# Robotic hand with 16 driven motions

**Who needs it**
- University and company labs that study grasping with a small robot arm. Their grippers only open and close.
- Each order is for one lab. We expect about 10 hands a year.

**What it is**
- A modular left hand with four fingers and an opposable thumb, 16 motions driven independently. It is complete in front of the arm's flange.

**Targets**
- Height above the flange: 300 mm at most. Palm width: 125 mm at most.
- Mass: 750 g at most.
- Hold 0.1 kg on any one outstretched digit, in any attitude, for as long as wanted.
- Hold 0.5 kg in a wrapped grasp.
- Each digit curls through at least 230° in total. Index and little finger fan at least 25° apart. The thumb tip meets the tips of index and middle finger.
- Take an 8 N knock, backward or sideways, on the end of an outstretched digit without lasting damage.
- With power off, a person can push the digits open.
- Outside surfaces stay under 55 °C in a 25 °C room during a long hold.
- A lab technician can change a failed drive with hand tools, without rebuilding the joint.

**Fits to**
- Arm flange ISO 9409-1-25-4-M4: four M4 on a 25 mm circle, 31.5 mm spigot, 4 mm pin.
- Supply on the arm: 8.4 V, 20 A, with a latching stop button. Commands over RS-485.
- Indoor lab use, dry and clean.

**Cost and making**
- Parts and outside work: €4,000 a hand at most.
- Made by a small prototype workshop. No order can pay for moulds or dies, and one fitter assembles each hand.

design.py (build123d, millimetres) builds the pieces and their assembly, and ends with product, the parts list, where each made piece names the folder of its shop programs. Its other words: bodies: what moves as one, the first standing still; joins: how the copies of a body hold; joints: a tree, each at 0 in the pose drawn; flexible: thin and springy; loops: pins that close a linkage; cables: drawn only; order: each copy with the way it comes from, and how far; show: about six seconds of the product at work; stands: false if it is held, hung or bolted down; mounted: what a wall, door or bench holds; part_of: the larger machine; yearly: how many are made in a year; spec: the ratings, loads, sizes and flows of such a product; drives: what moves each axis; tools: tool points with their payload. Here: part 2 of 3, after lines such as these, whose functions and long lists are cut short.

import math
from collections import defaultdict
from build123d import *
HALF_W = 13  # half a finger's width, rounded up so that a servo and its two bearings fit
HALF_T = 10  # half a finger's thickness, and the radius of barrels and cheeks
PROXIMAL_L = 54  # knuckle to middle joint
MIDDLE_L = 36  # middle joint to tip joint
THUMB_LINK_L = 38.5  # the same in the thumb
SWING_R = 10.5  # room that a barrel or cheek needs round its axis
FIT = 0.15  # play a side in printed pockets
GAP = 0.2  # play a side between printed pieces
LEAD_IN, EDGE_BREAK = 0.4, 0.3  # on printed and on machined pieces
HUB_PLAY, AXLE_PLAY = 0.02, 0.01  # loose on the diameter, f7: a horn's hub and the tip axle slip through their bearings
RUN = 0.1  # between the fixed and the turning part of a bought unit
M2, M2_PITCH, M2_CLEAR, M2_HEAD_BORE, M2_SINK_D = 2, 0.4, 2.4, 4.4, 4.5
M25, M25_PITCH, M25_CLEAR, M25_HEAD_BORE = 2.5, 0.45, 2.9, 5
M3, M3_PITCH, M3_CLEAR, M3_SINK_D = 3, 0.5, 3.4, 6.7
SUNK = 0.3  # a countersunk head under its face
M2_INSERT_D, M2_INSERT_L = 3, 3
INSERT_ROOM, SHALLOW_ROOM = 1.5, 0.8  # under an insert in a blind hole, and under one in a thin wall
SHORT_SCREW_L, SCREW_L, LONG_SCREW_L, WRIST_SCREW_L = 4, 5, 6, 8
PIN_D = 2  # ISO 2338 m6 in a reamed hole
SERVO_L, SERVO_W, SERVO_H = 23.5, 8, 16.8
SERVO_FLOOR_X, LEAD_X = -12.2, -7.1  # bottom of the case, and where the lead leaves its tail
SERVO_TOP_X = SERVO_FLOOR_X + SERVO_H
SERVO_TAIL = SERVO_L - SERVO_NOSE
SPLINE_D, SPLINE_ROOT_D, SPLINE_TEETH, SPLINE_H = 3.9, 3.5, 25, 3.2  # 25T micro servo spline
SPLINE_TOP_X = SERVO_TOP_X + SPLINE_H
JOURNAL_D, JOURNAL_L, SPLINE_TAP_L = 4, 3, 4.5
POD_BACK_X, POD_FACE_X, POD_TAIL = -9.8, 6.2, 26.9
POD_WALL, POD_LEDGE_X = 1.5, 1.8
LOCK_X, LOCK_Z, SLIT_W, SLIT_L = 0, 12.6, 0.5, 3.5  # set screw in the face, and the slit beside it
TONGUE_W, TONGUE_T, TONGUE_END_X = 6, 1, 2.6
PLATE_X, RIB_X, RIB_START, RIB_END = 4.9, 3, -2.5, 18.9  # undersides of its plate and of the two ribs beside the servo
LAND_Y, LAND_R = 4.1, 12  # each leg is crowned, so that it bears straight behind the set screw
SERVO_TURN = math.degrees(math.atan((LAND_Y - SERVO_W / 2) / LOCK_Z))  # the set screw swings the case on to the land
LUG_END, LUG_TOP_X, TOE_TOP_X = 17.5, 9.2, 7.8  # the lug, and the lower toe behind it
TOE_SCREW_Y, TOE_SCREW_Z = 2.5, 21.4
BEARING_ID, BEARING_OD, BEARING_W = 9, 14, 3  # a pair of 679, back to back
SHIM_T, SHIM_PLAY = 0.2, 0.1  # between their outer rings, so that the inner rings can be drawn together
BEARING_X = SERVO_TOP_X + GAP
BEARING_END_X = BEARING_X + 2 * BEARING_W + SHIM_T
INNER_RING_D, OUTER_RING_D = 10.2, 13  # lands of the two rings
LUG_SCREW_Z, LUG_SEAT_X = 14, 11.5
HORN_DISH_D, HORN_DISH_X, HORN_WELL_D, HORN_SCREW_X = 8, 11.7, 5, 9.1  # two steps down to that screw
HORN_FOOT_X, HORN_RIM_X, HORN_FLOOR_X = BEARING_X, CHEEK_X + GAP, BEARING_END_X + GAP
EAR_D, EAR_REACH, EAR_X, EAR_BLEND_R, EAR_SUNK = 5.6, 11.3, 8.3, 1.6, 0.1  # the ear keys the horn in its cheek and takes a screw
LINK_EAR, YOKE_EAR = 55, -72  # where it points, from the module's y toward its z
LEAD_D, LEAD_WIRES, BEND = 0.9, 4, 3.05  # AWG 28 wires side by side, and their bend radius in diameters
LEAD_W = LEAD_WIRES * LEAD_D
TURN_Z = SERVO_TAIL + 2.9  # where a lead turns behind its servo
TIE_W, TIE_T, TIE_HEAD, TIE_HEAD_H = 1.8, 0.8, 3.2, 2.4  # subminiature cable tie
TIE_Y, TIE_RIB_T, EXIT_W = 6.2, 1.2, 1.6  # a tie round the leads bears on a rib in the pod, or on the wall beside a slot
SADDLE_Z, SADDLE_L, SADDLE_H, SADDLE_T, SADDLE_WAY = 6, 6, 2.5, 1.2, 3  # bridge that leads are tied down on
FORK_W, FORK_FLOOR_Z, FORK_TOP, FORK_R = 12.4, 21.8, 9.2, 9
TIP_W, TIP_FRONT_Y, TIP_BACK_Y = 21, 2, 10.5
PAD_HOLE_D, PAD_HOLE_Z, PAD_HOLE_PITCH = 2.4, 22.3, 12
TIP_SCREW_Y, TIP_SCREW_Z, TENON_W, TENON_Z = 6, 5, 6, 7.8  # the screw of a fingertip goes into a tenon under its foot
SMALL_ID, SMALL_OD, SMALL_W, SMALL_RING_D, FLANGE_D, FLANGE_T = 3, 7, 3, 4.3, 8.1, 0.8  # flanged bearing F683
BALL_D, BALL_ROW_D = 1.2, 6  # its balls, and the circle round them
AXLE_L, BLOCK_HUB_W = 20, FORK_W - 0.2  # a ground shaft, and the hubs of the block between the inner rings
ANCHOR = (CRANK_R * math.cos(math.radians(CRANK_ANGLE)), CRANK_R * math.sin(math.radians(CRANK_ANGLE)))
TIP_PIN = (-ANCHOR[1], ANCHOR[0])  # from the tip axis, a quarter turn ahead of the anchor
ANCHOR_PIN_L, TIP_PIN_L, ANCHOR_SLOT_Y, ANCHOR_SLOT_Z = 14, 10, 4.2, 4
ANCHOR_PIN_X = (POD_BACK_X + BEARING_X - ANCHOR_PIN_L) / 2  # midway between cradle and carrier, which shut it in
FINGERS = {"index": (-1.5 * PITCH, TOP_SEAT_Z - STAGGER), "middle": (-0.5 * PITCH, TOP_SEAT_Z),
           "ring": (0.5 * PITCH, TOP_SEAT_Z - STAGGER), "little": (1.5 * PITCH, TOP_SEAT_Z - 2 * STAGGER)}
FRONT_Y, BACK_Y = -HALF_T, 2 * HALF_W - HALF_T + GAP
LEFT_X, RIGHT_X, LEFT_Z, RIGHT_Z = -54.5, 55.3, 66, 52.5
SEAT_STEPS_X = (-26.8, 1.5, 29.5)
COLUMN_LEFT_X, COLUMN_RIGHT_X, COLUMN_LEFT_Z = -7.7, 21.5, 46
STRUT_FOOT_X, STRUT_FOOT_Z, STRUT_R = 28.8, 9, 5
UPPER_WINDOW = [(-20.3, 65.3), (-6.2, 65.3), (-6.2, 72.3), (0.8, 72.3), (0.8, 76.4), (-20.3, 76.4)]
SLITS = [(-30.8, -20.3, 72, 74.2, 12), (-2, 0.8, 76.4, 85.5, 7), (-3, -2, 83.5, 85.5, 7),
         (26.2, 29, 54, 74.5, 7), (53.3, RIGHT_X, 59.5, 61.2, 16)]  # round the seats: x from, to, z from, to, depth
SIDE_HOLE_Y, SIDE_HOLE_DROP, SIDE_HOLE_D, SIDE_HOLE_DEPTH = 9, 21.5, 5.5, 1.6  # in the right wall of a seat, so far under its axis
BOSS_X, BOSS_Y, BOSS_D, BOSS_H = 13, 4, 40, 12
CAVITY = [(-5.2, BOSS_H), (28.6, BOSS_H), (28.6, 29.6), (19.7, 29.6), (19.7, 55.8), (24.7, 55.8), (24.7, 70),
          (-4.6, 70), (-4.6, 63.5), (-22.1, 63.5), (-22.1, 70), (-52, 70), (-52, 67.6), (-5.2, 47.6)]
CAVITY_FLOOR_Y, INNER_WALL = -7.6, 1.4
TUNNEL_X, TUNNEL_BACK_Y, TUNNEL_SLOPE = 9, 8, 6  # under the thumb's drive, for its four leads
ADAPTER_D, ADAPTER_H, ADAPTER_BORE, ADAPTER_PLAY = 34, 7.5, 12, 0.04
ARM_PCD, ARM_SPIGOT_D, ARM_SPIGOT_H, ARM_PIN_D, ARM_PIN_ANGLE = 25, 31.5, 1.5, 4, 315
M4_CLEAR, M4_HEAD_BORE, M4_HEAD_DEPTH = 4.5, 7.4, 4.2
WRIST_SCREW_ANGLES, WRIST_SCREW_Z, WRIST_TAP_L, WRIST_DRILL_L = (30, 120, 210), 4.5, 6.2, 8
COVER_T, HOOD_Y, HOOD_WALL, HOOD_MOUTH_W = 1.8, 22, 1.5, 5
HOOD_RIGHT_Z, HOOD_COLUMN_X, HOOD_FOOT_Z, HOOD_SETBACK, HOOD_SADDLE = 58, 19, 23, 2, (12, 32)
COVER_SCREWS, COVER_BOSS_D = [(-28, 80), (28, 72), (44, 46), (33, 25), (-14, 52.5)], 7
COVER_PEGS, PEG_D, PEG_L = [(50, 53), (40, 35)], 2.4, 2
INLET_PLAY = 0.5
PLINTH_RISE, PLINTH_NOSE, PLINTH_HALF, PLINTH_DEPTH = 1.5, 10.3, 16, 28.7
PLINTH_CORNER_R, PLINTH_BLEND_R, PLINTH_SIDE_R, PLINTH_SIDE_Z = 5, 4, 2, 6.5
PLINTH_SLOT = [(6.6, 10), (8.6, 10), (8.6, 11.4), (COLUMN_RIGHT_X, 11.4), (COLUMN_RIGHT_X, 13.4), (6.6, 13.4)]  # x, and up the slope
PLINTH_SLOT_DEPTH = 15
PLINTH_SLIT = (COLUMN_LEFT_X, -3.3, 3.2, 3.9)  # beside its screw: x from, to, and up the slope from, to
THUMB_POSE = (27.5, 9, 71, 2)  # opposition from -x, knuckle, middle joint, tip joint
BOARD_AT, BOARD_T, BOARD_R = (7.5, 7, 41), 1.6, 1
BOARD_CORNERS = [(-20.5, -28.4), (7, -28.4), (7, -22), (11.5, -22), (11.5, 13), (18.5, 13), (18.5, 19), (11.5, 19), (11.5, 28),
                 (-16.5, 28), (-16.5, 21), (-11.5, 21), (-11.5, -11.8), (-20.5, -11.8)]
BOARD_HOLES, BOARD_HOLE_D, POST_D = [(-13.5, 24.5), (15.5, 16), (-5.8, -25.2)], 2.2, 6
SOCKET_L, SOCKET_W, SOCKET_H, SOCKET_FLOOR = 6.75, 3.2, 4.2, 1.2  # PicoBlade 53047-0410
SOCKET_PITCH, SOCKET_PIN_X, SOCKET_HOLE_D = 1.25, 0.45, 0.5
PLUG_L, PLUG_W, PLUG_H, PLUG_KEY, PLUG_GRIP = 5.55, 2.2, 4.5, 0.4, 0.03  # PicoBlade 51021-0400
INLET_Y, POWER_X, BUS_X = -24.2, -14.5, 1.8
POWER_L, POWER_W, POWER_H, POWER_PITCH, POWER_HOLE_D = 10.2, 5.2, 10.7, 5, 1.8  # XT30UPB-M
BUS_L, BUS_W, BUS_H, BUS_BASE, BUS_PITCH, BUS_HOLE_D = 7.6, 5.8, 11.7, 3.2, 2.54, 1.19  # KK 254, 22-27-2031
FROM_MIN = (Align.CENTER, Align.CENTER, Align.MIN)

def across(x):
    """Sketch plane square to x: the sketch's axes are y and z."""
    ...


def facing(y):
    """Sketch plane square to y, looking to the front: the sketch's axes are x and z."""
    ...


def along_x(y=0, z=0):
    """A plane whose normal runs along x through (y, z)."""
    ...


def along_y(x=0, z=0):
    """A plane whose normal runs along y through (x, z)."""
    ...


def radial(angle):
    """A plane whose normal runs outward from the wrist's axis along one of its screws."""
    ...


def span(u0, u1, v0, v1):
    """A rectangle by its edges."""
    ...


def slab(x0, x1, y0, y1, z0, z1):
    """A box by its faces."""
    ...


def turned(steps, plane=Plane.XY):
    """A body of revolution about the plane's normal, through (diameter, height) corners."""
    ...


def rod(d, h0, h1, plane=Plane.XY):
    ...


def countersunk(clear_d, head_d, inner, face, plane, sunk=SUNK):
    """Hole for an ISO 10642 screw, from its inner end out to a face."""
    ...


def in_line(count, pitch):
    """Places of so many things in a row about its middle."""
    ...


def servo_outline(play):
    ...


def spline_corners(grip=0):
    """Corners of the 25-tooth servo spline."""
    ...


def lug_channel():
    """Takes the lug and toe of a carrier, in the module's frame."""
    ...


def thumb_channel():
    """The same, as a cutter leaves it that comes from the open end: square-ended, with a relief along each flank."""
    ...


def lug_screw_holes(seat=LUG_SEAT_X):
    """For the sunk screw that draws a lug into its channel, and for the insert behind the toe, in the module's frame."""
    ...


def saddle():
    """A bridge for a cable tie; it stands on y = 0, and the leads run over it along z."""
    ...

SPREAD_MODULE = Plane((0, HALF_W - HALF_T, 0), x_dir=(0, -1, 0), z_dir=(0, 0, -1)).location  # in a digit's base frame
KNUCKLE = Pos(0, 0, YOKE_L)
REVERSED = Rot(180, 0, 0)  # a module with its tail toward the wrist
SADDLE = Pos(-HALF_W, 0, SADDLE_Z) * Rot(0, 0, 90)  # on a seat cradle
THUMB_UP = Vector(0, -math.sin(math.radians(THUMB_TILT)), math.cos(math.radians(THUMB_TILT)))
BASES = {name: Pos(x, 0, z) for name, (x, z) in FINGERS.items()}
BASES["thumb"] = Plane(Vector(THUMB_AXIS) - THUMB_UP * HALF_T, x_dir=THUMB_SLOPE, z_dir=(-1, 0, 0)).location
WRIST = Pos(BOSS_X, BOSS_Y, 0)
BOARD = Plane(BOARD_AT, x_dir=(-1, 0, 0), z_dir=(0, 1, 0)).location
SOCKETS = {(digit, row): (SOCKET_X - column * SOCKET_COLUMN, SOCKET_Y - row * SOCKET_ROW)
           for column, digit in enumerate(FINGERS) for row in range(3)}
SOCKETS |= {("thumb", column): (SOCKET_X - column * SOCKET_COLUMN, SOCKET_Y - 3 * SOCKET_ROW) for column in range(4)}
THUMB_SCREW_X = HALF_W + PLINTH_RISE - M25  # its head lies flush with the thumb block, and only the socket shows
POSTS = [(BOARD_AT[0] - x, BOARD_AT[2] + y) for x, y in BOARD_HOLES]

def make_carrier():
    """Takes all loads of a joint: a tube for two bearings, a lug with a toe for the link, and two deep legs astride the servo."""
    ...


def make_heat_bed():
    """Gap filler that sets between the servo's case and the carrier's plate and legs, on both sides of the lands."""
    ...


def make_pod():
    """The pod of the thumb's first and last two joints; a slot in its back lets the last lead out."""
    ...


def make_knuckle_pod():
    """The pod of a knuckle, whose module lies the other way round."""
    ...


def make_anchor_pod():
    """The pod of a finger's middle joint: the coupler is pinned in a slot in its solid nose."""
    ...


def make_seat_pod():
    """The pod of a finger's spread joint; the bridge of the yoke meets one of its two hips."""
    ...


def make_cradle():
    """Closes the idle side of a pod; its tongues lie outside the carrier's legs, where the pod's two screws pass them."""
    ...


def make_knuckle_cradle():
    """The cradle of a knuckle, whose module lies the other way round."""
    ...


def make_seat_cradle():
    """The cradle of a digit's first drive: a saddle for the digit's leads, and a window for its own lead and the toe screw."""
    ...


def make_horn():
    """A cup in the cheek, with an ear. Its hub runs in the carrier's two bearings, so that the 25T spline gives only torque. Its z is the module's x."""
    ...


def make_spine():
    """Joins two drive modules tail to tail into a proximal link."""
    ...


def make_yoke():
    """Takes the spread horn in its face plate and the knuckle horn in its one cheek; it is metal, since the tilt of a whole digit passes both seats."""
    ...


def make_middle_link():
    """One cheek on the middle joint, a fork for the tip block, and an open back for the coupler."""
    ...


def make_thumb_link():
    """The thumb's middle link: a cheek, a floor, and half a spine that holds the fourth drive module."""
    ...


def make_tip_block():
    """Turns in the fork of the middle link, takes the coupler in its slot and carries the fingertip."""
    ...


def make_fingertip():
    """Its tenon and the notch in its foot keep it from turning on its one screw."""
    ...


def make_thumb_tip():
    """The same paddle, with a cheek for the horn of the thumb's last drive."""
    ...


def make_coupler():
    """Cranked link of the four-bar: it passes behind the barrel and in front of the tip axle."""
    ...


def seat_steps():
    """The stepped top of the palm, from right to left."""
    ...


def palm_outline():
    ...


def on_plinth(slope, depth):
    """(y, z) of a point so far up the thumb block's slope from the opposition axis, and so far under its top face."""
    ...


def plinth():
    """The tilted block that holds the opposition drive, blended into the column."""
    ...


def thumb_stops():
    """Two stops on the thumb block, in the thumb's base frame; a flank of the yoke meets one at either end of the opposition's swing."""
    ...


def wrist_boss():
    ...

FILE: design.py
def make_palm():
    """Four staggered seats, a windowed frame, the thumb block and the wrist boss; hollow from the back."""
    thumb_module = BASES["thumb"] * SPREAD_MODULE
    pocket = slab(-HALF_W - GAP, POD_FACE_X + FIT, -HALF_T - GAP, HALF_T + GAP, 0, POD_TAIL + GAP)
    slot_plane = Plane((0, *on_plinth(0, -PLINTH_BLEND_R / 4)), x_dir=(1, 0, 0), z_dir=THUMB_UP)
    with BuildPart() as palm:
        with BuildSketch(facing(BACK_Y)):
            add(palm_outline())
        extrude(amount=BACK_Y - FRONT_Y)
        fillet(palm.edges().sort_by_distance(((STRUT_FOOT_X + RIGHT_X) / 2, FRONT_Y, (STRUT_FOOT_Z + RIGHT_Z) / 2))[0], STRUT_R)
        add([wrist_boss(), plinth(), thumb_stops().moved(BASES["thumb"])])
        for x0, x1, z0, z1, depth in SLITS:
            add(slab(x0, x1, FRONT_Y, FRONT_Y + depth, z0, z1), mode=Mode.SUBTRACT)
        with BuildSketch(slot_plane):
            Polygon(*PLINTH_SLOT, align=None)
        extrude(amount=-PLINTH_SLOT_DEPTH, mode=Mode.SUBTRACT)
        with BuildSketch(slot_plane):
            add(span(*PLINTH_SLIT))
        extrude(amount=-PLINTH_BLEND_R / 2, mode=Mode.SUBTRACT)
        for x, name in zip((*SEAT_STEPS_X[1:], RIGHT_X), ("middle", "ring", "little")):
            add(turned([(M2_CLEAR, x - 2 * SIDE_HOLE_DEPTH), (M2_CLEAR, x - SIDE_HOLE_DEPTH), (SIDE_HOLE_D, x - SIDE_HOLE_DEPTH), (SIDE_HOLE_D, x)],
                       along_x(SIDE_HOLE_Y, FINGERS[name][1] - SIDE_HOLE_DROP)), mode=Mode.SUBTRACT)
        # Room for the board, round the thumb's pocket, the slot beside it and the posts
        with BuildPart(mode=Mode.SUBTRACT):
            with BuildSketch(facing(BACK_Y)):
                Polygon(*CAVITY, align=None)
                with Locations(*COVER_SCREWS):
                    Circle(COVER_BOSS_D / 2, mode=Mode.SUBTRACT)
            extrude(amount=BACK_Y - CAVITY_FLOOR_Y)
            wall = GAP + INNER_WALL
            add(slab(-HALF_W - wall, HALF_W, -HALF_T - wall, HALF_T + wall, 0, POD_TAIL + wall).moved(thumb_module), mode=Mode.SUBTRACT)
            with BuildSketch(slot_plane):
                Polygon(*PLINTH_SLOT, align=None)
                offset(amount=INNER_WALL, kind=Kind.INTERSECTION)
            extrude(amount=-PLINTH_SLOT_DEPTH - INNER_WALL, mode=Mode.SUBTRACT)
            with BuildSketch(facing(BOARD_AT[1])):
                with Locations(*POSTS):
                    Circle(POST_D / 2)
            extrude(amount=BOARD_AT[1] - CAVITY_FLOOR_Y, mode=Mode.SUBTRACT)
        # Pockets of the five drive modules; the thumb's toe screw is reached from the wrist
        with Locations(*[BASES[name] * SPREAD_MODULE for name in FINGERS]):
            add([pocket, lug_channel(), *lug_screw_holes()], mode=Mode.SUBTRACT)
        with Locations(thumb_module):
            add([pocket, thumb_channel(), *lug_screw_holes(THUMB_SCREW_X),
                 rod(M2_HEAD_BORE, -2 * HALF_W, -HALF_W, along_x(TOE_SCREW_Y, TOE_SCREW_Z))], mode=Mode.SUBTRACT)
        # Tunnel for the thumb's leads, open to its pocket and wide enough for their plugs
        roof = PLINTH_RISE + 2 * HALF_W
        with BuildSketch(across(COLUMN_LEFT_X)):
            Polygon((FRONT_Y + INNER_WALL, STRUT_FOOT_Z), on_plinth(TUNNEL_SLOPE, roof + HALF_T), on_plinth(TUNNEL_SLOPE, roof),
                    (FRONT_Y + INNER_WALL, on_plinth(0, roof)[1]), align=None)
            add(span(FRONT_Y, BACK_Y, 0, STRUT_FOOT_Z), mode=Mode.SUBTRACT)
        extrude(amount=TUNNEL_X - COLUMN_LEFT_X, mode=Mode.SUBTRACT)
        add(slab(CAVITY[0][0], TUNNEL_X, CAVITY_FLOOR_Y, TUNNEL_BACK_Y, STRUT_FOOT_Z, BOSS_H), mode=Mode.SUBTRACT)
        # Inserts and peg holes for board and cover
        depth = M2_INSERT_L + INSERT_ROOM
        add([rod(M2_INSERT_D, BOARD_AT[1] - depth, BOARD_AT[1], along_y(*at)) for at in POSTS], mode=Mode.SUBTRACT)
        add([rod(M2_INSERT_D, BACK_Y - depth, BACK_Y, along_y(*at)) for at in COVER_SCREWS], mode=Mode.SUBTRACT)
        add([rod(PEG_D + 2 * GAP, BACK_Y - PEG_L - LEAD_IN, BACK_Y, along_y(*at)) for at in COVER_PEGS], mode=Mode.SUBTRACT)
        # Socket for the wrist adapter, and its three screws
        bore = ADAPTER_D + ADAPTER_PLAY
        with Locations(WRIST):
            add([turned([(bore + 2 * LEAD_IN, 0), (bore, LEAD_IN), (bore, ADAPTER_H)]),
                 *[countersunk(M3_CLEAR, M3_SINK_D, ADAPTER_D / 2 - 1, BOSS_D / 2, radial(angle)) for angle in WRIST_SCREW_ANGLES]], mode=Mode.SUBTRACT)
    return palm.part


def make_wrist_adapter():
    """Bolts to the arm's ISO 9409-1-25-4-M4 flange with that flange's four screws and pin; the boss then slides over it."""
    with BuildPart() as adapter:
        add(turned([(ADAPTER_D, 0), (ADAPTER_D, ADAPTER_H - LEAD_IN), (ADAPTER_D - 2 * LEAD_IN, ADAPTER_H)]))
        add(turned([(ARM_SPIGOT_D + 2 * EDGE_BREAK, 0), (ARM_SPIGOT_D, EDGE_BREAK), (ARM_SPIGOT_D, ARM_SPIGOT_H), (ADAPTER_BORE, ARM_SPIGOT_H),
                    (ADAPTER_BORE, ADAPTER_H)]), mode=Mode.SUBTRACT)
        with Locations((0, 0, ADAPTER_H)):
            with PolarLocations(ARM_PCD / 2, 4):
                CounterBoreHole(M4_CLEAR / 2, M4_HEAD_BORE / 2, M4_HEAD_DEPTH)
            with PolarLocations(ARM_PCD / 2, 1, ARM_PIN_ANGLE):
                Hole(ARM_PIN_D / 2)
        tapped, drilled, core = ADAPTER_D / 2 - WRIST_TAP_L, ADAPTER_D / 2 - WRIST_DRILL_L, M3 - M3_PITCH
        add([turned([(core, drilled), (core, tapped), (M3, tapped), (M3, ADAPTER_D / 2)], radial(angle)) for angle in WRIST_SCREW_ANGLES],
            mode=Mode.SUBTRACT)
    return adapter.part


def hood_outline():
    with BuildSketch() as outline:
        Polygon((COLUMN_LEFT_X, HOOD_FOOT_Z), (HOOD_COLUMN_X, HOOD_FOOT_Z), (HOOD_COLUMN_X, HOOD_RIGHT_Z), (RIGHT_X, HOOD_RIGHT_Z),
                *seat_steps(), (LEFT_X, LEFT_Z), (COLUMN_LEFT_X, COLUMN_LEFT_Z), align=None)
        with BuildSketch(mode=Mode.SUBTRACT):
            Polygon(*UPPER_WINDOW, align=None)
            offset(amount=HOOD_SETBACK, kind=Kind.INTERSECTION)
    return outline.sketch


def make_back_cover():
    """Closes the palm; its hood takes the leads in over each seat and down to the board, and both inlets stand out of it."""
    skin_y, roof_y = BACK_Y + COVER_T, HOOD_Y - HOOD_WALL
    with BuildPart() as cover:
        with BuildSketch(facing(skin_y)):
            add(palm_outline())
            add(span(LEFT_X, RIGHT_X, 0, BOSS_H + GAP), mode=Mode.SUBTRACT)
            for x, length, width in ((POWER_X, POWER_L, POWER_W), (BUS_X, BUS_L + 2 * INLET_PLAY, BUS_W)):
                with Locations((BOARD_AT[0] - x, BOARD_AT[2] + INLET_Y)):
                    Rectangle(length + 2 * INLET_PLAY, width + 2 * INLET_PLAY, mode=Mode.SUBTRACT)
        extrude(amount=COVER_T)
        with BuildSketch(facing(HOOD_Y)):
            add(hood_outline())
        extrude(amount=HOOD_Y - skin_y)
        with BuildSketch(facing(roof_y)):
            add(hood_outline())
            offset(amount=-HOOD_WALL, kind=Kind.INTERSECTION)
            add([span(x - HOOD_MOUTH_W / 2, x + HOOD_MOUTH_W / 2, z - SWING_R - HOOD_WALL, z) for x, z in FINGERS.values()])
            with Locations(*COVER_SCREWS):
                Circle(COVER_BOSS_D / 2, mode=Mode.SUBTRACT)
        extrude(amount=roof_y - BACK_Y, mode=Mode.SUBTRACT)
        # The arm's cables are tied down here
        with Locations((HOOD_SADDLE[0], HOOD_Y, HOOD_SADDLE[1])):
            add(saddle())
        add([turned([(M2_CLEAR, BACK_Y), (M2_CLEAR, skin_y), (M2_HEAD_BORE, skin_y), (M2_HEAD_BORE, HOOD_Y)], along_y(*at))
             for at in COVER_SCREWS], mode=Mode.SUBTRACT)
        add([turned([(PEG_D - 2 * LEAD_IN, BACK_Y - PEG_L), (PEG_D, BACK_Y - PEG_L + LEAD_IN), (PEG_D, BACK_Y)], along_y(*at))
             for at in COVER_PEGS])
    return cover.part


def board_outline():
    with BuildSketch() as outline:
        Polygon(*BOARD_CORNERS, align=None)
        fillet(outline.vertices(), BOARD_R)
    return outline.sketch


def make_board():
    """Controller board: RS-485 in, and for each servo a pulse, a current limit, and inputs for its current and angle."""
    with BuildPart() as board:
        with BuildSketch():
            add(board_outline())
            with Locations(*BOARD_HOLES):
                Circle(BOARD_HOLE_D / 2, mode=Mode.SUBTRACT)
            with Locations(*[(x + SOCKET_PIN_X, y + pin) for x, y in SOCKETS.values() for pin in in_line(LEAD_WIRES, SOCKET_PITCH)]):
                Circle(SOCKET_HOLE_D / 2, mode=Mode.SUBTRACT)
            for x, poles, pitch, hole in ((POWER_X, 2, POWER_PITCH, POWER_HOLE_D), (BUS_X, 3, BUS_PITCH, BUS_HOLE_D)):
                with Locations(*[(x + pin, INLET_Y) for pin in in_line(poles, pitch)]):
                    Circle(hole / 2, mode=Mode.SUBTRACT)
        extrude(amount=BOARD_T)
    return board.part


# ---- Bought parts
def ring(bore, outside, length):
    with BuildPart() as part:
        with BuildSketch():
            Circle(outside / 2)
            Circle(bore / 2, mode=Mode.SUBTRACT)
        extrude(amount=length)
    return part.part


def make_small_ring():
    with BuildPart() as inner:
        add([rod(SMALL_RING_D, 0, SMALL_W), rod(BALL_ROW_D, (SMALL_W - BALL_D) / 2, (SMALL_W + BALL_D) / 2)])
        add(rod(SMALL_ID, 0, SMALL_W), mode=Mode.SUBTRACT)
    return inner.part


def make_flanged_ring():
    """Outer ring of an F683, with its raceway."""
    with BuildPart() as outer:
        add([ring(SMALL_RING_D + RUN, SMALL_OD, SMALL_W), ring(SMALL_OD, FLANGE_D, FLANGE_T)])
        add(rod(BALL_ROW_D + RUN, (SMALL_W - BALL_D - RUN) / 2, (SMALL_W + BALL_D + RUN) / 2), mode=Mode.SUBTRACT)
    return outer.part


def make_servo_case():
    with BuildPart() as case:
        with BuildSketch(across(SERVO_FLOOR_X)):
            add(servo_outline(0))
        extrude(amount=SERVO_H)
        add(rod(JOURNAL_D + RUN, SERVO_TOP_X - JOURNAL_L, SERVO_TOP_X, along_x()), mode=Mode.SUBTRACT)
    return case.part


def make_servo_output():
    with BuildPart() as output:
        add(rod(JOURNAL_D, SERVO_TOP_X - JOURNAL_L, SERVO_TOP_X + GAP))
        with BuildSketch(Plane.XY.offset(SERVO_TOP_X + GAP)):
            Polygon(*spline_corners(), align=None)
        extrude(amount=SPLINE_H - GAP)
        add(rod(M2, SPLINE_TOP_X - SPLINE_TAP_L, SPLINE_TOP_X), mode=Mode.SUBTRACT)
    return output.part


def socket_screw(d, length, head, key, key_depth):
    """A screw with a hexagon socket; head gives its (diameter, height) corners."""
    with BuildPart() as screw:
        add(turned([(0.75 * d, -length), (d, d / 8 - length), *head]))
        with BuildSketch(Plane.XY.offset(head[-1][1])):
            RegularPolygon(key / 2, 6, major_radius=False)
        extrude(amount=-key_depth, mode=Mode.SUBTRACT)
    return screw.part


def make_cap_screw(length):
    """ISO 4762 M2."""
    return socket_screw(M2, length, [(M2, 0), (3.8, 0), (3.8, 1.8), (3.4, 2)], 1.5, 1.1)


def make_thumb_screw():
    """ISO 4762 M2.5."""
    return socket_screw(M25, LONG_SCREW_L, [(M25, 0), (4.5, 0), (4.5, 2.25), (4.1, 2.5)], 2, 1.4)


def make_lug_screw():
    """ISO 7380 M2.5."""
    return socket_screw(M25, LONG_SCREW_L, [(M25, 0), (4.7, 0), (4.7, 0.2), (4.3, 0.55), (1.9, 1.4)], 1.5, 0.9)


def make_sunk_screw(d, head_d, length, key):
    """ISO 10642."""
    return socket_screw(d, length, [(d, (d - head_d) / 2), (head_d, 0)], key, d / 3)


def make_set_screw():
    """ISO 4026 M2."""
    return socket_screw(M2, SCREW_L, [(M2, 0)], 0.9, 1.9)


def make_pan_screw():
    """ISO 7045 M2 x 4."""
    with BuildPart() as screw:
        add(turned([(1.5, -SHORT_SCREW_L), (M2, 0.25 - SHORT_SCREW_L), (M2, 0), (4, 0), (4, 0.75), (3.4, 1.25), (2.4, 1.6)]))
        with BuildSketch(Plane.XY.offset(1.6)):
            Rectangle(2, 0.5)
            Rectangle(0.5, 2)
        extrude(amount=-0.9, mode=Mode.SUBTRACT)
    return screw.part


def make_insert():
    with BuildPart() as insert:
        add(rod(M2_INSERT_D, -M2_INSERT_L, 0))
        add(rod(M2, -M2_INSERT_L, 0), mode=Mode.SUBTRACT)
    return insert.part


def make_pin(d, length):
    """An ISO 2338 pin, or a length of ground shaft."""
    with BuildPart() as pin:
        Cylinder(d / 2, length, align=FROM_MIN)
        chamfer(pin.edges().filter_by(GeomType.CIRCLE), d / 10)
    return pin.part


def make_tie(height):
    """A cable tie, drawn tight round a bundle that is one lead wide and so high, with its tail cut off."""
    with BuildPart() as tie:
        with BuildSketch():
            RectangleRounded(LEAD_W + 2 * TIE_T, height + 2 * TIE_T, TIE_T)
            Rectangle(LEAD_W, height, mode=Mode.SUBTRACT)
        extrude(amount=TIE_W / 2, both=True)
        with Locations((LEAD_W / 2 + TIE_T, 0, 0)):
            Box(TIE_HEAD_H, TIE_HEAD, TIE_HEAD, align=(Align.MIN, Align.CENTER, Align.CENTER))
    return tie.part


def plug_outline(grip=0):
    """The plug's section, with the rib that keys it."""
    with BuildSketch() as outline:
        Rectangle(PLUG_W + grip, PLUG_L + grip)
        with Locations((-PLUG_W / 2, 0)):
            Rectangle(PLUG_KEY, 1)
    return outline.sketch


def legs(places, d, top=0):
    """Solder legs of a socket, through the board."""
    return [rod(d, -BOARD_T - 0.7, top, Plane((*at, 0))) for at in places]


def make_socket():
    with BuildPart() as socket:
        Box(SOCKET_W, SOCKET_L, SOCKET_H, align=FROM_MIN)
        with BuildSketch(Plane.XY.offset(SOCKET_FLOOR)):
            add(plug_outline())
        extrude(amount=SOCKET_H, mode=Mode.SUBTRACT)
        add(legs([(SOCKET_PIN_X, y) for y in in_line(LEAD_WIRES, SOCKET_PITCH)], SOCKET_HOLE_D - RUN))
    return socket.part


def make_plug():
    with BuildPart() as plug:
        with BuildSketch(Plane.XY.offset(SOCKET_FLOOR)):
            add(plug_outline(PLUG_GRIP))
        extrude(amount=PLUG_H)
    return plug.part


def make_power_socket():
    """XT30UPB-M, standing on the board with its keyed mouth up."""
    with BuildPart() as socket:
        with BuildSketch() as body:
            Rectangle(POWER_L, POWER_W)
            chamfer(body.vertices().group_by(Axis.X)[-1], 1.3)
        extrude(amount=POWER_H)
        with BuildSketch(Plane.XY.offset(POWER_H)):
            offset(body.sketch, -0.6, kind=Kind.INTERSECTION)
        extrude(amount=-6, mode=Mode.SUBTRACT)
        add(legs([(x, 0) for x in in_line(2, POWER_PITCH)], POWER_HOLE_D - 2 * RUN, POWER_H - 1))
    return socket.part


def make_bus_socket():
    """KK 254 header: three posts, and the wall that keys and holds the plug."""
    with BuildPart() as socket:
        Box(BUS_L, BUS_W, BUS_BASE, align=FROM_MIN)
        add(slab(-BUS_PITCH, BUS_PITCH, -BUS_W / 2, 1 - BUS_W / 2, BUS_BASE, BUS_H))
        add(legs([(x, 0) for x in in_line(3, BUS_PITCH)], 0.9, BUS_H - 1))
    return socket.part


# ---- Every copy: its place, its body, and its step of the assembly
PLACES, BODIES = defaultdict(list), {"palm": []}
JOINS, JOINTS, LOOPS, DRIVES, TOOLS = [], [], [], [], []
VOLTS, STALL_A = 8.4, 1  # supply, and what one servo draws at stall
STALL_NM, STEADY_NM, SPEED = 0.52, 0.17, 360  # at the output of a servo
RANGES = {"spread": (-15, 15), "opposition": (-60, 38), "knuckle": (-4, 85), "middle": (-4, 90), "tip": (-4, 90), "coupled": (-7, 91)}
X, Y, Z = Vector(1, 0, 0), Vector(0, 1, 0), Vector(0, 0, 1)
ON_SHAFT = along_x().location
# The ties by the height of what they hold: one to three leads, or two or three on a saddle
TIES = {"Single lead tie": LEAD_D, "Double lead tie": 2 * LEAD_D, "Triple lead tie": 3 * LEAD_D,
        "Saddle tie": SADDLE_T + 2 * LEAD_D, "Thumb saddle tie": SADDLE_T + 3 * LEAD_D}


def place(piece, where, body):
    PLACES[piece].append(where)
    BODIES.setdefault(body, []).append(copy := f"{piece}-{len(PLACES[piece])}")
    return copy


def point(frame, *at):
    return [round(v, 4) for v in (frame * Pos(*at)).position]


def way(frame, direction):
    return [round(v, 6) for v in (frame * Pos(direction)).position - frame.position]


def put(copies, frame=None, direction=None, travel=20):
    step = {"put": [copies] if isinstance(copies, str) else copies}
    return step | {"from": way(frame, direction), "travel": travel} if frame else step


def aside(name, steps, frame, direction, travel=30):
    """Builds a group, and then brings it in."""
    return [{"group": name, "steps": steps}, put(f"@{name}", frame, direction, travel)]


def screw_in(piece, where, body, travel=20):
    return put(place(piece, where, body), where, Z, travel)


def insert_in(host, where, body):
    JOINS.append([copy := place("M2 insert", where, body), host, "press"])  # knurled and melted into a smaller hole
    return copy


def tie_on(piece, where, body):
    return {"put": [place(piece, where, body)], "in_place": "tied"}


def hinge(name, on, moves, frame, axis, limits, posed=0, after=None):
    JOINTS.append({"name": name, "type": "hinge", "on": on, "moves": moves, "at": point(frame, 0, 0, 0), "axis": way(frame, axis),
                   "range": [limit - posed for limit in limits]} | ({"after": after} if after else {}))


class Module:
    """One drive module on a body, with its horn in a link. Its steps are kept apart, since the links go on before the pods."""

    def __init__(self, joint, frame, body, out_frame, out_body, link, pod, cradle, side=1):
        self.joint, self.frame, self.body = joint, frame, body
        in_yoke = link.startswith("Yoke")
        shaft, front = out_frame * ON_SHAFT * Rot(0, 0, YOKE_EAR if in_yoke else LINK_EAR), frame * Pos(LOCK_X, 0, LOCK_Z) * Rot(-90 * side, 0, 0)
        carrier, horn, self.pod = place("Carrier", frame, body), place("Horn", shaft, out_body), place(pod, frame, body)
        case, output = place("Servo case", frame * Rot(SERVO_TURN * side, 0, 0), body), place("Servo output", shaft, out_body)
        self.bearings = [put(carrier)]
        # The outer rings are pressed in. The hub slips through the inner rings, which are drawn together while their retaining compound sets
        for x in (BEARING_X, BEARING_END_X - BEARING_W):
            inner, outer = place("Bearing inner ring", shaft * Pos(0, 0, x), out_body), place("Bearing outer ring", frame * ON_SHAFT * Pos(0, 0, x), body)
            JOINS.extend([[inner, horn, "glue"], [outer, carrier, "press"]])
            self.bearings.append(put([inner, outer], frame, X))
        self.bearings.insert(2, put(place("Bearing shim", frame * ON_SHAFT * Pos(0, 0, BEARING_X + BEARING_W), body), frame, X))
        JOINS.extend([[horn, link, "glue"], [output, horn, "press"]])
        DRIVES.append({"joint": joint, "by": [case, output], "rated": STEADY_NM, "peak": STALL_NM, "speed": SPEED, "brake": False})
        # The horn is bedded in its seat with epoxy, and its ear is screwed down
        at_ear = lambda x: shaft * Pos(EAR_REACH, 0, x) * REVERSED
        self.horn = [] if in_yoke else [put(insert_in(link, at_ear(EAR_X), out_body), frame, -X, 30)]
        self.horn += [put(horn, frame, -X, 30), screw_in("Ear screw", at_ear(HORN_RIM_X + EAR_SUNK), out_body, 30)]
        # The servo is run to the joint's angle before it is pushed in; it comes out again without disturbing horn or bearings
        self.fill = [put(self.pod, frame, -X, 30), put([case, output], frame, -X, 30), screw_in("Pan screw", shaft * Pos(0, 0, HORN_SCREW_X), out_body),
                     {"put": [place("Heat bed", frame, body)], "in_place": "poured"}]
        self.close = [put(place(cradle, frame, body), frame, -X, 30), screw_in("Pod screw", front * REVERSED * Pos(0, 0, HALF_T - SUNK), body),
                      screw_in("Set screw", front * Pos(0, 0, SERVO_W - LAND_Y + SCREW_L), body)]

    def carrier(self, direction):
        return aside(f"{self.joint} carrier", self.bearings, self.frame, direction)

    def toe(self, x):
        return self.frame * Pos(x, 0, 0) * along_x(TOE_SCREW_Y, TOE_SCREW_Z).location * REVERSED

    def insert(self, host, travel=30):
        return put(insert_in(host, self.toe(TOE_TOP_X), self.body), self.frame, -X, travel)

    def screws(self, piece="Lug screw", seat=LUG_SEAT_X, travel=30):
        return [screw_in(piece, self.frame * along_x(z=LUG_SCREW_Z).location * Pos(0, 0, seat), self.body),
                screw_in("Toe screw", self.toe(PLATE_X), self.body, travel)]

    def onto(self, host):
        """The bare carrier slides into its channel in a spine or link, and is screwed fast from both sides."""
        return [self.insert(host), *self.carrier(-Z), *self.screws()]

def link_frames(digit):
    spread, knuckle, middle, tip = THUMB_POSE if digit == "thumb" else (0, 0, 0, 0)
    yoke = BASES[digit] * Rot(0, spread, 0)
    proximal = yoke * KNUCKLE * Rot(knuckle, 0, 0)
    link = proximal * Pos(0, 0, PROXIMAL_L) * Rot(middle, 0, 0)
    end = link * Pos(0, 0, THUMB_LINK_L if digit == "thumb" else MIDDLE_L) * Rot(tip, 0, 0)
    return yoke, proximal, link, end


def finger_end(digit, link, link_frame, tip_frame, upper):
    """The coupled tip of a finger. Returns the steps on the middle link while it lies aside, those that follow the pods, and the tip."""
    middle, tip = f"{digit} middle link", f"{digit} tip"
    coupler = place("Coupler", link_frame * Plane.YZ.location, f"{digit} coupler")
    block, white = place("Tip block", tip_frame, tip), place("Fingertip", tip_frame, tip)
    upward = tip_frame * Pos(0, TIP_SCREW_Y, 0) * REVERSED
    pin = place("Tip pin", tip_frame * along_x(*TIP_PIN).location * Pos(0, 0, -TIP_PIN_L / 2), tip)
    anchor = place("Anchor pin", upper.frame * along_x(-ANCHOR[0], -ANCHOR[1]).location * Pos(0, 0, ANCHOR_PIN_X), upper.body)
    axle = place("Tip axle", tip_frame * ON_SHAFT * Pos(0, 0, -AXLE_L / 2), tip)
    JOINS.extend([[pin, block, "press"], [anchor, upper.pod, "press"], [axle, block, "press"]])
    before = []
    for side in (1, -1):
        seat = tip_frame * Rot(0, 90 * side, 0) * Pos(0, 0, FORK_W / 2)
        inner, outer = place("Tip bearing inner ring", seat, tip), place("Tip bearing outer ring", seat, middle)
        JOINS.append([outer, link, "press"])
        before.append({"put": [inner, outer], "path": [way(seat, -Z * 5), way(tip_frame, Z * 20)]})
    fingertip = [put(white), put(insert_in(white, upward * Pos(0, 0, -TENON_Z), tip), tip_frame, -Z), put(block, tip_frame, -Z),
                 screw_in("Long cap screw", upward * Pos(0, 0, -TIP_SCREW_Z), tip, 30),
                 {"put": [coupler], "path": [way(tip_frame, -Y * 25)]}, put(pin, tip_frame, -X, 25)]
    after = [*aside(f"{digit} fingertip", fingertip, tip_frame, Y, 40), put(axle, tip_frame, -X, 30), put(anchor, upper.frame, -X)]
    hinge(f"{digit} tip", middle, tip, tip_frame, X, RANGES["coupled"])
    hinge(f"{digit} coupler", upper.body, f"{digit} coupler", link_frame * Pos(0, *ANCHOR), X, RANGES["coupled"])
    LOOPS.append({"between": [f"{digit} coupler", tip], "at": point(tip_frame, 0, *TIP_PIN), "axis": way(tip_frame, X)})
    return before, after, white


def thumb_end(link, link_frame, tip_frame, upper):
    """The thumb's last drive and the tip on it; returns the same three things."""
    middle, tip = "thumb middle link", "thumb tip"
    white = place("Thumb tip", tip_frame, tip)
    last = Module("thumb tip", link_frame * Pos(0, 0, THUMB_LINK_L) * REVERSED, middle, tip_frame, tip, white, "Pod", "Cradle")
    hinge("thumb tip", middle, tip, tip_frame, X, RANGES["tip"], THUMB_POSE[3])
    before = [*last.onto(link), *aside("thumb paddle", [put(white), *last.horn], tip_frame, X)]
    after = [*last.fill, tie_on("Single lead tie", last.frame * Pos(LEAD_X, POD_WALL + TIE_HEAD / 2 - HALF_T, TURN_Z) * Rot(90, 0, 0), middle),
             *last.close, tie_on("Single lead tie", upper.frame * Pos(LEAD_X, -TIE_Y, TIE_RIB_T + TIE_HEAD / 2), upper.body)]
    return before, after, white


def digit_steps(digit, palm):
    """Places one digit. Its frame is built first, then pods, servos and leads go in from the idle side, and it slides into the palm."""
    thumb = digit == "thumb"
    yoke_frame, proximal_frame, link_frame, tip_frame = link_frames(digit)
    yoke, proximal, middle = f"{digit} yoke", f"{digit} proximal link", f"{digit} middle link"
    first = "opposition" if thumb else "spread"
    pose = THUMB_POSE if thumb else (0, 0, 0, 0)
    # Neighbours make way for a finger; toward a higher one that leans 15 degrees itself the controller stops it at 9, short of its joint's range
    others = {} if thumb else {f"{other} spread": RANGES["spread"][x > FINGERS[digit][0]] for other, (x, _) in FINGERS.items() if other != digit}
    hinge(f"{digit} {first}", "palm", yoke, yoke_frame, Y, RANGES[first], pose[0], others)
    # The thumb curls fully once it has swung out from under the palm
    hinge(f"{digit} knuckle", yoke, proximal, proximal_frame, X, RANGES["knuckle"], pose[1], {"thumb opposition": -60} if thumb else None)
    hinge(f"{digit} middle", proximal, middle, link_frame, X, RANGES["middle"], pose[2])

    root, spine = place("Yoke", yoke_frame, yoke), place("Spine", proximal_frame, proximal)
    link = place("Thumb link" if thumb else "Middle link", link_frame, middle)
    base = Module(f"{digit} {first}", BASES[digit] * SPREAD_MODULE, "palm", yoke_frame * SPREAD_MODULE, yoke, root,
                  "Pod" if thumb else "Seat pod", "Seat cradle")
    knuckle = Module(f"{digit} knuckle", proximal_frame, proximal, yoke_frame * KNUCKLE, yoke, root, "Knuckle pod", "Knuckle cradle", side=-1)
    upper = Module(f"{digit} middle", proximal_frame * Pos(0, 0, PROXIMAL_L) * REVERSED, proximal, link_frame, middle, link,
                   "Pod" if thumb else "Anchor pod", "Cradle")
    before, after, white = thumb_end(link, link_frame, tip_frame, upper) if thumb else finger_end(digit, link, link_frame, tip_frame, upper)
    TOOLS.append({"on": white, "at": point(tip_frame, 0, TIP_FRONT_Y, PAD_HOLE_Z + PAD_HOLE_PITCH / 2), "payload_kg": 0.1})
    saddle_tie = "Thumb saddle tie" if thumb else "Saddle tie"
    steps = [put(spine), *knuckle.onto(spine), *upper.onto(spine),
             *aside(f"{digit} end", [put(link), *upper.horn, *before], link_frame, X, 40),
             *aside(f"{digit} root", [put(root), *knuckle.horn, *base.horn], yoke_frame, X, 40), *base.carrier(-X),
             *knuckle.fill, *upper.fill, *after, *base.fill, *base.close,
             tie_on("Triple lead tie" if thumb else "Double lead tie", proximal_frame * Pos(LEAD_X, TIE_Y, TIE_RIB_T + TIE_HEAD / 2), proximal),
             *upper.close, *knuckle.close, tie_on(saddle_tie, base.frame * SADDLE * Pos(0, SADDLE_H - SADDLE_T + TIES[saddle_tie] / 2, 0), "palm")]
    screws = base.screws("Thumb screw", THUMB_SCREW_X, 50) if thumb else base.screws()
    return [base.insert(palm, 50), *aside(digit, steps, base.frame, -Z, 30 if thumb else 190), *screws]


def hand_steps():
    """Places the palm with what it holds, and the five digits. Returns the whole order of assembly."""
    hand = Location()
    palm = place("Palm", hand, "palm")
    from_back = lambda at, y: along_y(*at).location * Pos(0, 0, y)
    steps = [put(palm),
             put([insert_in(palm, from_back(at, BOARD_AT[1]), "palm") for at in POSTS], hand, Y, 30),
             put([insert_in(palm, from_back(at, BACK_Y), "palm") for at in COVER_SCREWS], hand, Y)]
    steps += [step for digit in BASES for step in digit_steps(digit, palm)]
    board = place("Controller board", BOARD, "palm")
    sockets = [place("Servo socket", BOARD * Pos(*at, BOARD_T), "palm") for at in SOCKETS.values()]
    plugs = [place("Servo plug", BOARD * Pos(*at, BOARD_T), "palm") for at in SOCKETS.values()]
    inlets = [place(piece, BOARD * Pos(x, INLET_Y, BOARD_T), "palm") for piece, x in (("Power socket", POWER_X), ("Bus socket", BUS_X))]
    JOINS.extend([socket, board, "solder"] for socket in sockets + inlets)
    JOINS.extend([*pair, "press"] for pair in zip(plugs, sockets))  # the plugs' friction locks
    return [*steps, *aside("controller", [put(board), put(sockets + inlets, hand, Y)], hand, Y),
            put([place("Cap screw", from_back(at, BOARD_AT[1] + BOARD_T), "palm") for at in POSTS], hand, Y, 30),
            put(plugs, hand, Y), put(place("Back cover", hand, "palm"), hand, Y),
            put([place("Cap screw", from_back(at, BACK_Y + COVER_T), "palm") for at in COVER_SCREWS], hand, Y),
            put(place("Wrist adapter", WRIST, "palm"), hand, -Z),
            *[screw_in("Wrist screw", WRIST * radial(angle).location * Pos(0, 0, BOSS_D / 2 - SUNK), "palm", 12) for angle in WRIST_SCREW_ANGLES]]


ORDER = hand_steps()

# ---- Wiring
# Rail 8.4 V, 16 A if all servos stall: from the arm's 20 A supply, cut by the latching stop button that stands with it, into the XT30
#   socket J17 (15 A, 30 A peak) in the back cover. Two 470 uF capacitors and a suppressor diode hold it steady.
# Each servo hangs on that rail through an electronic fuse of its own (SW1 to SW16, TPS259541, which clamp only above 13.7 V). It limits
#   the servo to the 1 A that plug and lead are rated for, reports its current, and stays off until the controller turns its digit on.
# Rail 3.3 V, 60 mA: from regulator U3 on the board, for controller U1, transceiver U2 and multiplexers U4 to U7.
# Bus: RS-485 from the host into socket J18, beside J17, and on to U2. TVS array D2 (SM712) clamps both lines at the socket.
# Each servo holds its motor, driver and potentiometer, and has one four-wire lead (pulse from U1, 8.4 V, ground, angle to U1) to its socket:
#   index finger J1 to J3, middle finger J4 to J6, ring finger J7 to J9, little finger J10 to J12, thumb J13 to J16.
# The controller reads all angles and supply currents; all that a blocked servo draws is heat. It holds a grasp at 0.11 A a servo: 0.9 W, which
#   at a third of full duty is 0.33 A in the winding and the steady torque. What a servo draws above that is counted against 25 J (3 s at stall),
#   which comes back at 0.1 W; a digit that does not ease back is turned off, and so are all once the sensor in U1 reads 60 C.
# There are no brakes or fans.
HAND = Location()
PLUG_Y = BOARD_AT[1] + BOARD_T + SOCKET_FLOOR + PLUG_H
SADDLE_Y = HALF_W - HALF_T + HALF_W + SADDLE_H  # top of a saddle, in its digit's base frame
LANES = [SADDLE_Y + (k - 0.5) * LEAD_D for k in range(4)]  # leads lie one over the other: the first drive's, then those from the saddle
BESIDE_SERVO_Y, MOUTH_Y, NOOK_Z, BOW_Y = 5.55, 3.6, 10.3, 21  # middle of the bundle: beside a servo, in the mouth, and behind the yoke
# For each finger, the (x, z) corners of the way from its saddle to its column of sockets; the seat's own lead joins at the second
HOOD_WAYS = {"index": [(-42, 68), (-25, 58.8), (-9, 58.8)],
             "middle": [(-14, 86), (6.8, 83.5), (6.8, 68), (3.6, 64)],
             "ring": [(14, 70), (9, 64)],
             "little": [(42, 61.6), (22, 63), (14.4, 66)]}
THUMB_RISER, THUMB_FAN_Z = (-2.2, 10.6, 16), 22.6  # where the thumb's leads pass the board's corner, and where they part


def at(body, frame, *corners):
    return [(body, (frame * Pos(*corner)).position) for corner in corners]


def laid(corners, d=LEAD_D):
    """Points and headings of a cable that runs straight from corner to corner, with a round bend at each."""
    legs = [(b - a).normalized() for (_, a), (_, b) in zip(corners, corners[1:])]
    marks = [(*corners[0], legs[0])]
    for (body, corner), before, after in zip(corners[1:], legs, legs[1:]):
        reach = BEND * d * math.tan(math.radians(before.get_angle(after)) / 2)
        marks += [(body, corner - before * reach, before), (body, corner + after * reach, after)]
    marks.append((*corners[-1], legs[-1]))
    marks = [mark for mark, last in zip(marks, [None, *marks]) if not last or (mark[1] - last[1]).length > 0.5]
    return [[body, point(HAND, *where), way(HAND, heading)] for body, where, heading in marks]


def to_plug(digit, k, lane):
    return at("palm", BOARD, *[(*SOCKETS[digit, k], height - BOARD_AT[1]) for height in (lane, PLUG_Y)])


def in_link(body, frame, *corners):
    return at(body, frame, *[(LEAD_X, y, z) for y, z in corners])


def over_knuckle(digit, step):
    """Out of the knuckle's barrel, through the nook between the two barrels, and on to the saddle; step is the lead's place in the bundle."""
    yoke_frame, proximal_frame, *_ = link_frames(digit)
    lane = SADDLE_Y + (1.5 if digit == "thumb" else 1) * LEAD_D + step
    return (in_link(f"{digit} proximal link", proximal_frame, (MOUTH_Y + step, -7.3))
            + in_link(f"{digit} yoke", yoke_frame, (MOUTH_Y + step + (digit == "thumb"), NOOK_Z + step), (BOW_Y + step, NOOK_Z + step))
            + at("palm", BASES[digit], (0, lane, SADDLE_L / 2 - SADDLE_Z + 1.5), (0, lane, -SADDLE_Z - SADDLE_L / 2)))


def servo_leads(digit):
    """The corners of each lead of a digit, from its servo to its plug."""
    _, proximal_frame, link_frame, _ = link_frames(digit)
    proximal, seat, turn = f"{digit} proximal link", BASES[digit] * SPREAD_MODULE, 2 * (TURN_Z - SERVO_TAIL)
    # The knuckle's own lead turns back behind its servo; those from further out pass outside it
    starts = [in_link(proximal, proximal_frame, (0, SERVO_TAIL), (0, TURN_Z), (turn, TURN_Z)),
              in_link(proximal, proximal_frame, (0, PROXIMAL_L - SERVO_TAIL), (0, PROXIMAL_L - TURN_Z), (turn + LEAD_D, TURN_Z + 2))]
    if digit == "thumb":
        starts.append(in_link("thumb middle link", link_frame, (0, THUMB_LINK_L - SERVO_TAIL), (0, THUMB_LINK_L - TURN_Z),
                              (13.2, THUMB_LINK_L - TURN_Z), (13.2, 8))
                      + in_link(proximal, proximal_frame, (TIE_Y, PROXIMAL_L + 12.5), (TIE_Y, PROXIMAL_L - LOCK_Z - TONGUE_W), (turn + 2 * LEAD_D, POD_TAIL)))
    outer = [start + in_link(proximal, proximal_frame, (turn + k * LEAD_D, 18.4), (BESIDE_SERVO_Y + step, LOCK_Z + TONGUE_W / 2),
                             (BESIDE_SERVO_Y + step, LOCK_Z - TONGUE_W / 2), (TIE_Y + step, 5), (TIE_Y + step, -2.5)) + over_knuckle(digit, step)
             for k, (start, step) in enumerate(zip(starts, in_line(len(starts), LEAD_D)))]
    first = at("palm", seat, (LEAD_X, 0, SERVO_TAIL), (LEAD_X, 0, TURN_Z))
    if digit != "thumb":
        leads = [first + at("palm", BASES[digit], (0, LANES[0], -TURN_Z)), *outer]
        return [lead + at("palm", HAND, *[(x, lane, z) for x, z in HOOD_WAYS[digit][k == 0:]]) + to_plug(digit, k, lane)
                for k, (lead, lane) in enumerate(zip(leads, LANES))]
    leads = [lead + at("palm", BASES[digit], (0, lane - 1, -16)) for lead, lane in zip(outer, LANES[1:])]
    leads.append(first + at("palm", BASES[digit], (0, LANES[2], -TURN_Z)))
    for k, lead in enumerate(leads):
        (x, y, z), column = Vector(THUMB_RISER) + (Y - Z) * k * LEAD_D, BOARD_AT[0] - SOCKETS[digit, k][0]
        fan = [(x, y, THUMB_FAN_Z), (column, y, THUMB_FAN_Z)] if k else [(x, y, THUMB_FAN_Z)]
        lead += at("palm", HAND, (x, y, z), *fan, (column, LANES[0], THUMB_FAN_Z + 5.5)) + to_plug(digit, k, LANES[0])
    return leads


CABLES = [{"d": LEAD_D, "cores": LEAD_WIRES, "finish": "black rubber", "through": laid(lead)} for digit in BASES for lead in servo_leads(digit)]

if __name__ == "__main__":
    carrier, horn, pod, knuckle_pod = make_carrier(), make_horn(), make_pod(), make_knuckle_pod()
    anchor_pod, seat_pod, cradle, knuckle_cradle, seat_cradle = make_anchor_pod(), make_seat_pod(), make_cradle(), make_knuckle_cradle(), make_seat_cradle()
    spine, yoke, middle_link, tip_block, fingertip = make_spine(), make_yoke(), make_middle_link(), make_tip_block(), make_fingertip()
    coupler, servo_case, servo_output, socket, plug = make_coupler(), make_servo_case(), make_servo_output(), make_socket(), make_plug()
    inner_ring, outer_ring = ring(BEARING_ID, INNER_RING_D, BEARING_W), ring(INNER_RING_D + RUN, BEARING_OD, BEARING_W)
    shim, heat_bed = ring(OUTER_RING_D - 2 * GAP, BEARING_OD - SHIM_PLAY, SHIM_T), make_heat_bed()
    small_inner, small_outer = make_small_ring(), make_flanged_ring()
    cap_screw, toe_screw, long_cap_screw = make_cap_screw(SHORT_SCREW_L), make_cap_screw(LONG_SCREW_L), make_cap_screw(LONG_SCREW_L)
    pod_screw, wrist_screw = make_sunk_screw(M2, M2_SINK_D, SCREW_L, 1.3), make_sunk_screw(M3, M3_SINK_D, WRIST_SCREW_L, 2)
    ear_screw = make_sunk_screw(M2, M2_SINK_D, SHORT_SCREW_L, 1.3)
    lug_screw, pan_screw, set_screw, m2_insert = make_lug_screw(), make_pan_screw(), make_set_screw(), make_insert()
    anchor_pin, tip_pin, tip_axle = make_pin(PIN_D, ANCHOR_PIN_L), make_pin(PIN_D, TIP_PIN_L), make_pin(SMALL_ID - AXLE_PLAY, AXLE_L)
    single_tie, double_tie, triple_tie, saddle_tie, thumb_saddle_tie = (make_tie(height) for height in TIES.values())
    assembly = Compound(children=[
        PLACES["Palm"][0] * make_palm(),  # Palm-1
        PLACES["Wrist adapter"][0] * make_wrist_adapter(),  # Wrist adapter-1
        PLACES["Back cover"][0] * make_back_cover(),  # Back cover-1
        PLACES["Controller board"][0] * make_board(),  # Controller board-1
        PLACES["Thumb link"][0] * make_thumb_link(),  # Thumb link-1
        PLACES["Thumb tip"][0] * make_thumb_tip(),  # Thumb tip-1
        PLACES["Power socket"][0] * make_power_socket(),  # Power socket-1
        PLACES["Bus socket"][0] * make_bus_socket(),  # Bus socket-1
        PLACES["Thumb screw"][0] * make_thumb_screw(),  # Thumb screw-1
        PLACES["Triple lead tie"][0] * triple_tie,  # Triple lead tie-1
        PLACES["Thumb saddle tie"][0] * thumb_saddle_tie,  # Thumb saddle tie-1
        *[where * carrier for where in PLACES["Carrier"]],  # Carrier
        *[where * pod for where in PLACES["Pod"]],  # Pod
        *[where * knuckle_pod for where in PLACES["Knuckle pod"]],  # Knuckle pod
        *[where * anchor_pod for where in PLACES["Anchor pod"]],  # Anchor pod
        *[where * seat_pod for where in PLACES["Seat pod"]],  # Seat pod
        *[where * cradle for where in PLACES["Cradle"]],  # Cradle
        *[where * knuckle_cradle for where in PLACES["Knuckle cradle"]],  # Knuckle cradle
        *[where * seat_cradle for where in PLACES["Seat cradle"]],  # Seat cradle
        *[where * horn for where in PLACES["Horn"]],  # Horn
        *[where * spine for where in PLACES["Spine"]],  # Spine
        *[where * yoke for where in PLACES["Yoke"]],  # Yoke
        *[where * middle_link for where in PLACES["Middle link"]],  # Middle link
        *[where * tip_block for where in PLACES["Tip block"]],  # Tip block
        *[where * fingertip for where in PLACES["Fingertip"]],  # Fingertip
        *[where * coupler for where in PLACES["Coupler"]],  # Coupler
        *[where * tip_axle for where in PLACES["Tip axle"]],  # Tip axle
        *[where * servo_case for where in PLACES["Servo case"]],  # Servo case
        *[where * servo_output for where in PLACES["Servo output"]],  # Servo output
        *[where * inner_ring for where in PLACES["Bearing inner ring"]],  # Bearing inner ring
        *[where * outer_ring for where in PLACES["Bearing outer ring"]],  # Bearing outer ring
        *[where * shim for where in PLACES["Bearing shim"]],  # Bearing shim
        *[where * heat_bed for where in PLACES["Heat bed"]],  # Heat bed
        *[where * small_inner for where in PLACES["Tip bearing inner ring"]],  # Tip bearing inner ring
        *[where * small_outer for where in PLACES["Tip bearing outer ring"]],  # Tip bearing outer ring
        *[where * socket for where in PLACES["Servo socket"]],  # Servo socket
        *[where * plug for where in PLACES["Servo plug"]],  # Servo plug
        *[where * cap_screw for where in PLACES["Cap screw"]],  # Cap screw
        *[where * toe_screw for where in PLACES["Toe screw"]],  # Toe screw
        *[where * long_cap_screw for where in PLACES["Long cap screw"]],  # Long cap screw
        *[where * lug_screw for where in PLACES["Lug screw"]],  # Lug screw
        *[where * pod_screw for where in PLACES["Pod screw"]],  # Pod screw
        *[where * ear_screw for where in PLACES["Ear screw"]],  # Ear screw
        *[where * wrist_screw for where in PLACES["Wrist screw"]],  # Wrist screw
        *[where * pan_screw for where in PLACES["Pan screw"]],  # Pan screw
        *[where * set_screw for where in PLACES["Set screw"]],  # Set screw
        *[where * anchor_pin for where in PLACES["Anchor pin"]],  # Anchor pin
        *[where * tip_pin for where in PLACES["Tip pin"]],  # Tip pin
        *[where * m2_insert for where in PLACES["M2 insert"]],  # M2 insert
        *[where * single_tie for where in PLACES["Single lead tie"]],  # Single lead tie
        *[where * double_tie for where in PLACES["Double lead tie"]],  # Double lead tie
        *[where * saddle_tie for where in PLACES["Saddle tie"]],  # Saddle tie
    ])

BLACK, WHITE, ANODISED = "#2e2f33 plastic", "#e6e6e2 plastic", "#2e2f33 anodised"  # black prints are dyed before they are machined
ALUMINIUM = "aluminium 6061-T6"
SERVO = "micro servo 8 mm without ears, 23.5 x 8 x 16.8, coreless motor, steel gears, angle feedback wire, 8.4 V 1 A, 0.52 N m, 120 deg"
BEARING, TIP_BEARING = "ball bearing 679, open, 9 x 14 x 3, static rating 468 N", "flanged ball bearing F683ZZ, 3 x 7 x 3"


def printed(folder, finish=BLACK):
    return {"folder": folder, "material": "PA12", "finish": finish}


def black_screw(name):
    return {"bought": name, "finish": "blackened steel"}


def bend(digits, knuckle, middle):
    return {f"{digit} {joint}": angle for digit in digits for joint, angle in (("knuckle", knuckle), ("middle", middle))}


def thumb_at(*angles):
    return {f"thumb {joint}": angle - posed for joint, angle, posed in zip(("opposition", "knuckle", "middle", "tip"), angles, THUMB_POSE)}


def fan(*angles):
    return {f"{digit} spread": angle for digit, angle in zip(FINGERS, angles)}


product = {
    "name": "Modular 16-DoF robotic hand",
    "yearly": 10,
    "part_of": "robot arm",
    "stands": False,
    "mounted": ["Wrist adapter-1"],
    "pieces": {
        "Palm": printed("palm"),
        "Back cover": printed("back_cover"),
        "Pod": printed("pod"),
        "Knuckle pod": printed("knuckle_pod"),
        "Anchor pod": printed("anchor_pod"),
        "Seat pod": printed("seat_pod"),
        "Cradle": printed("cradle"),
        "Knuckle cradle": printed("knuckle_cradle"),
        "Seat cradle": printed("seat_cradle"),
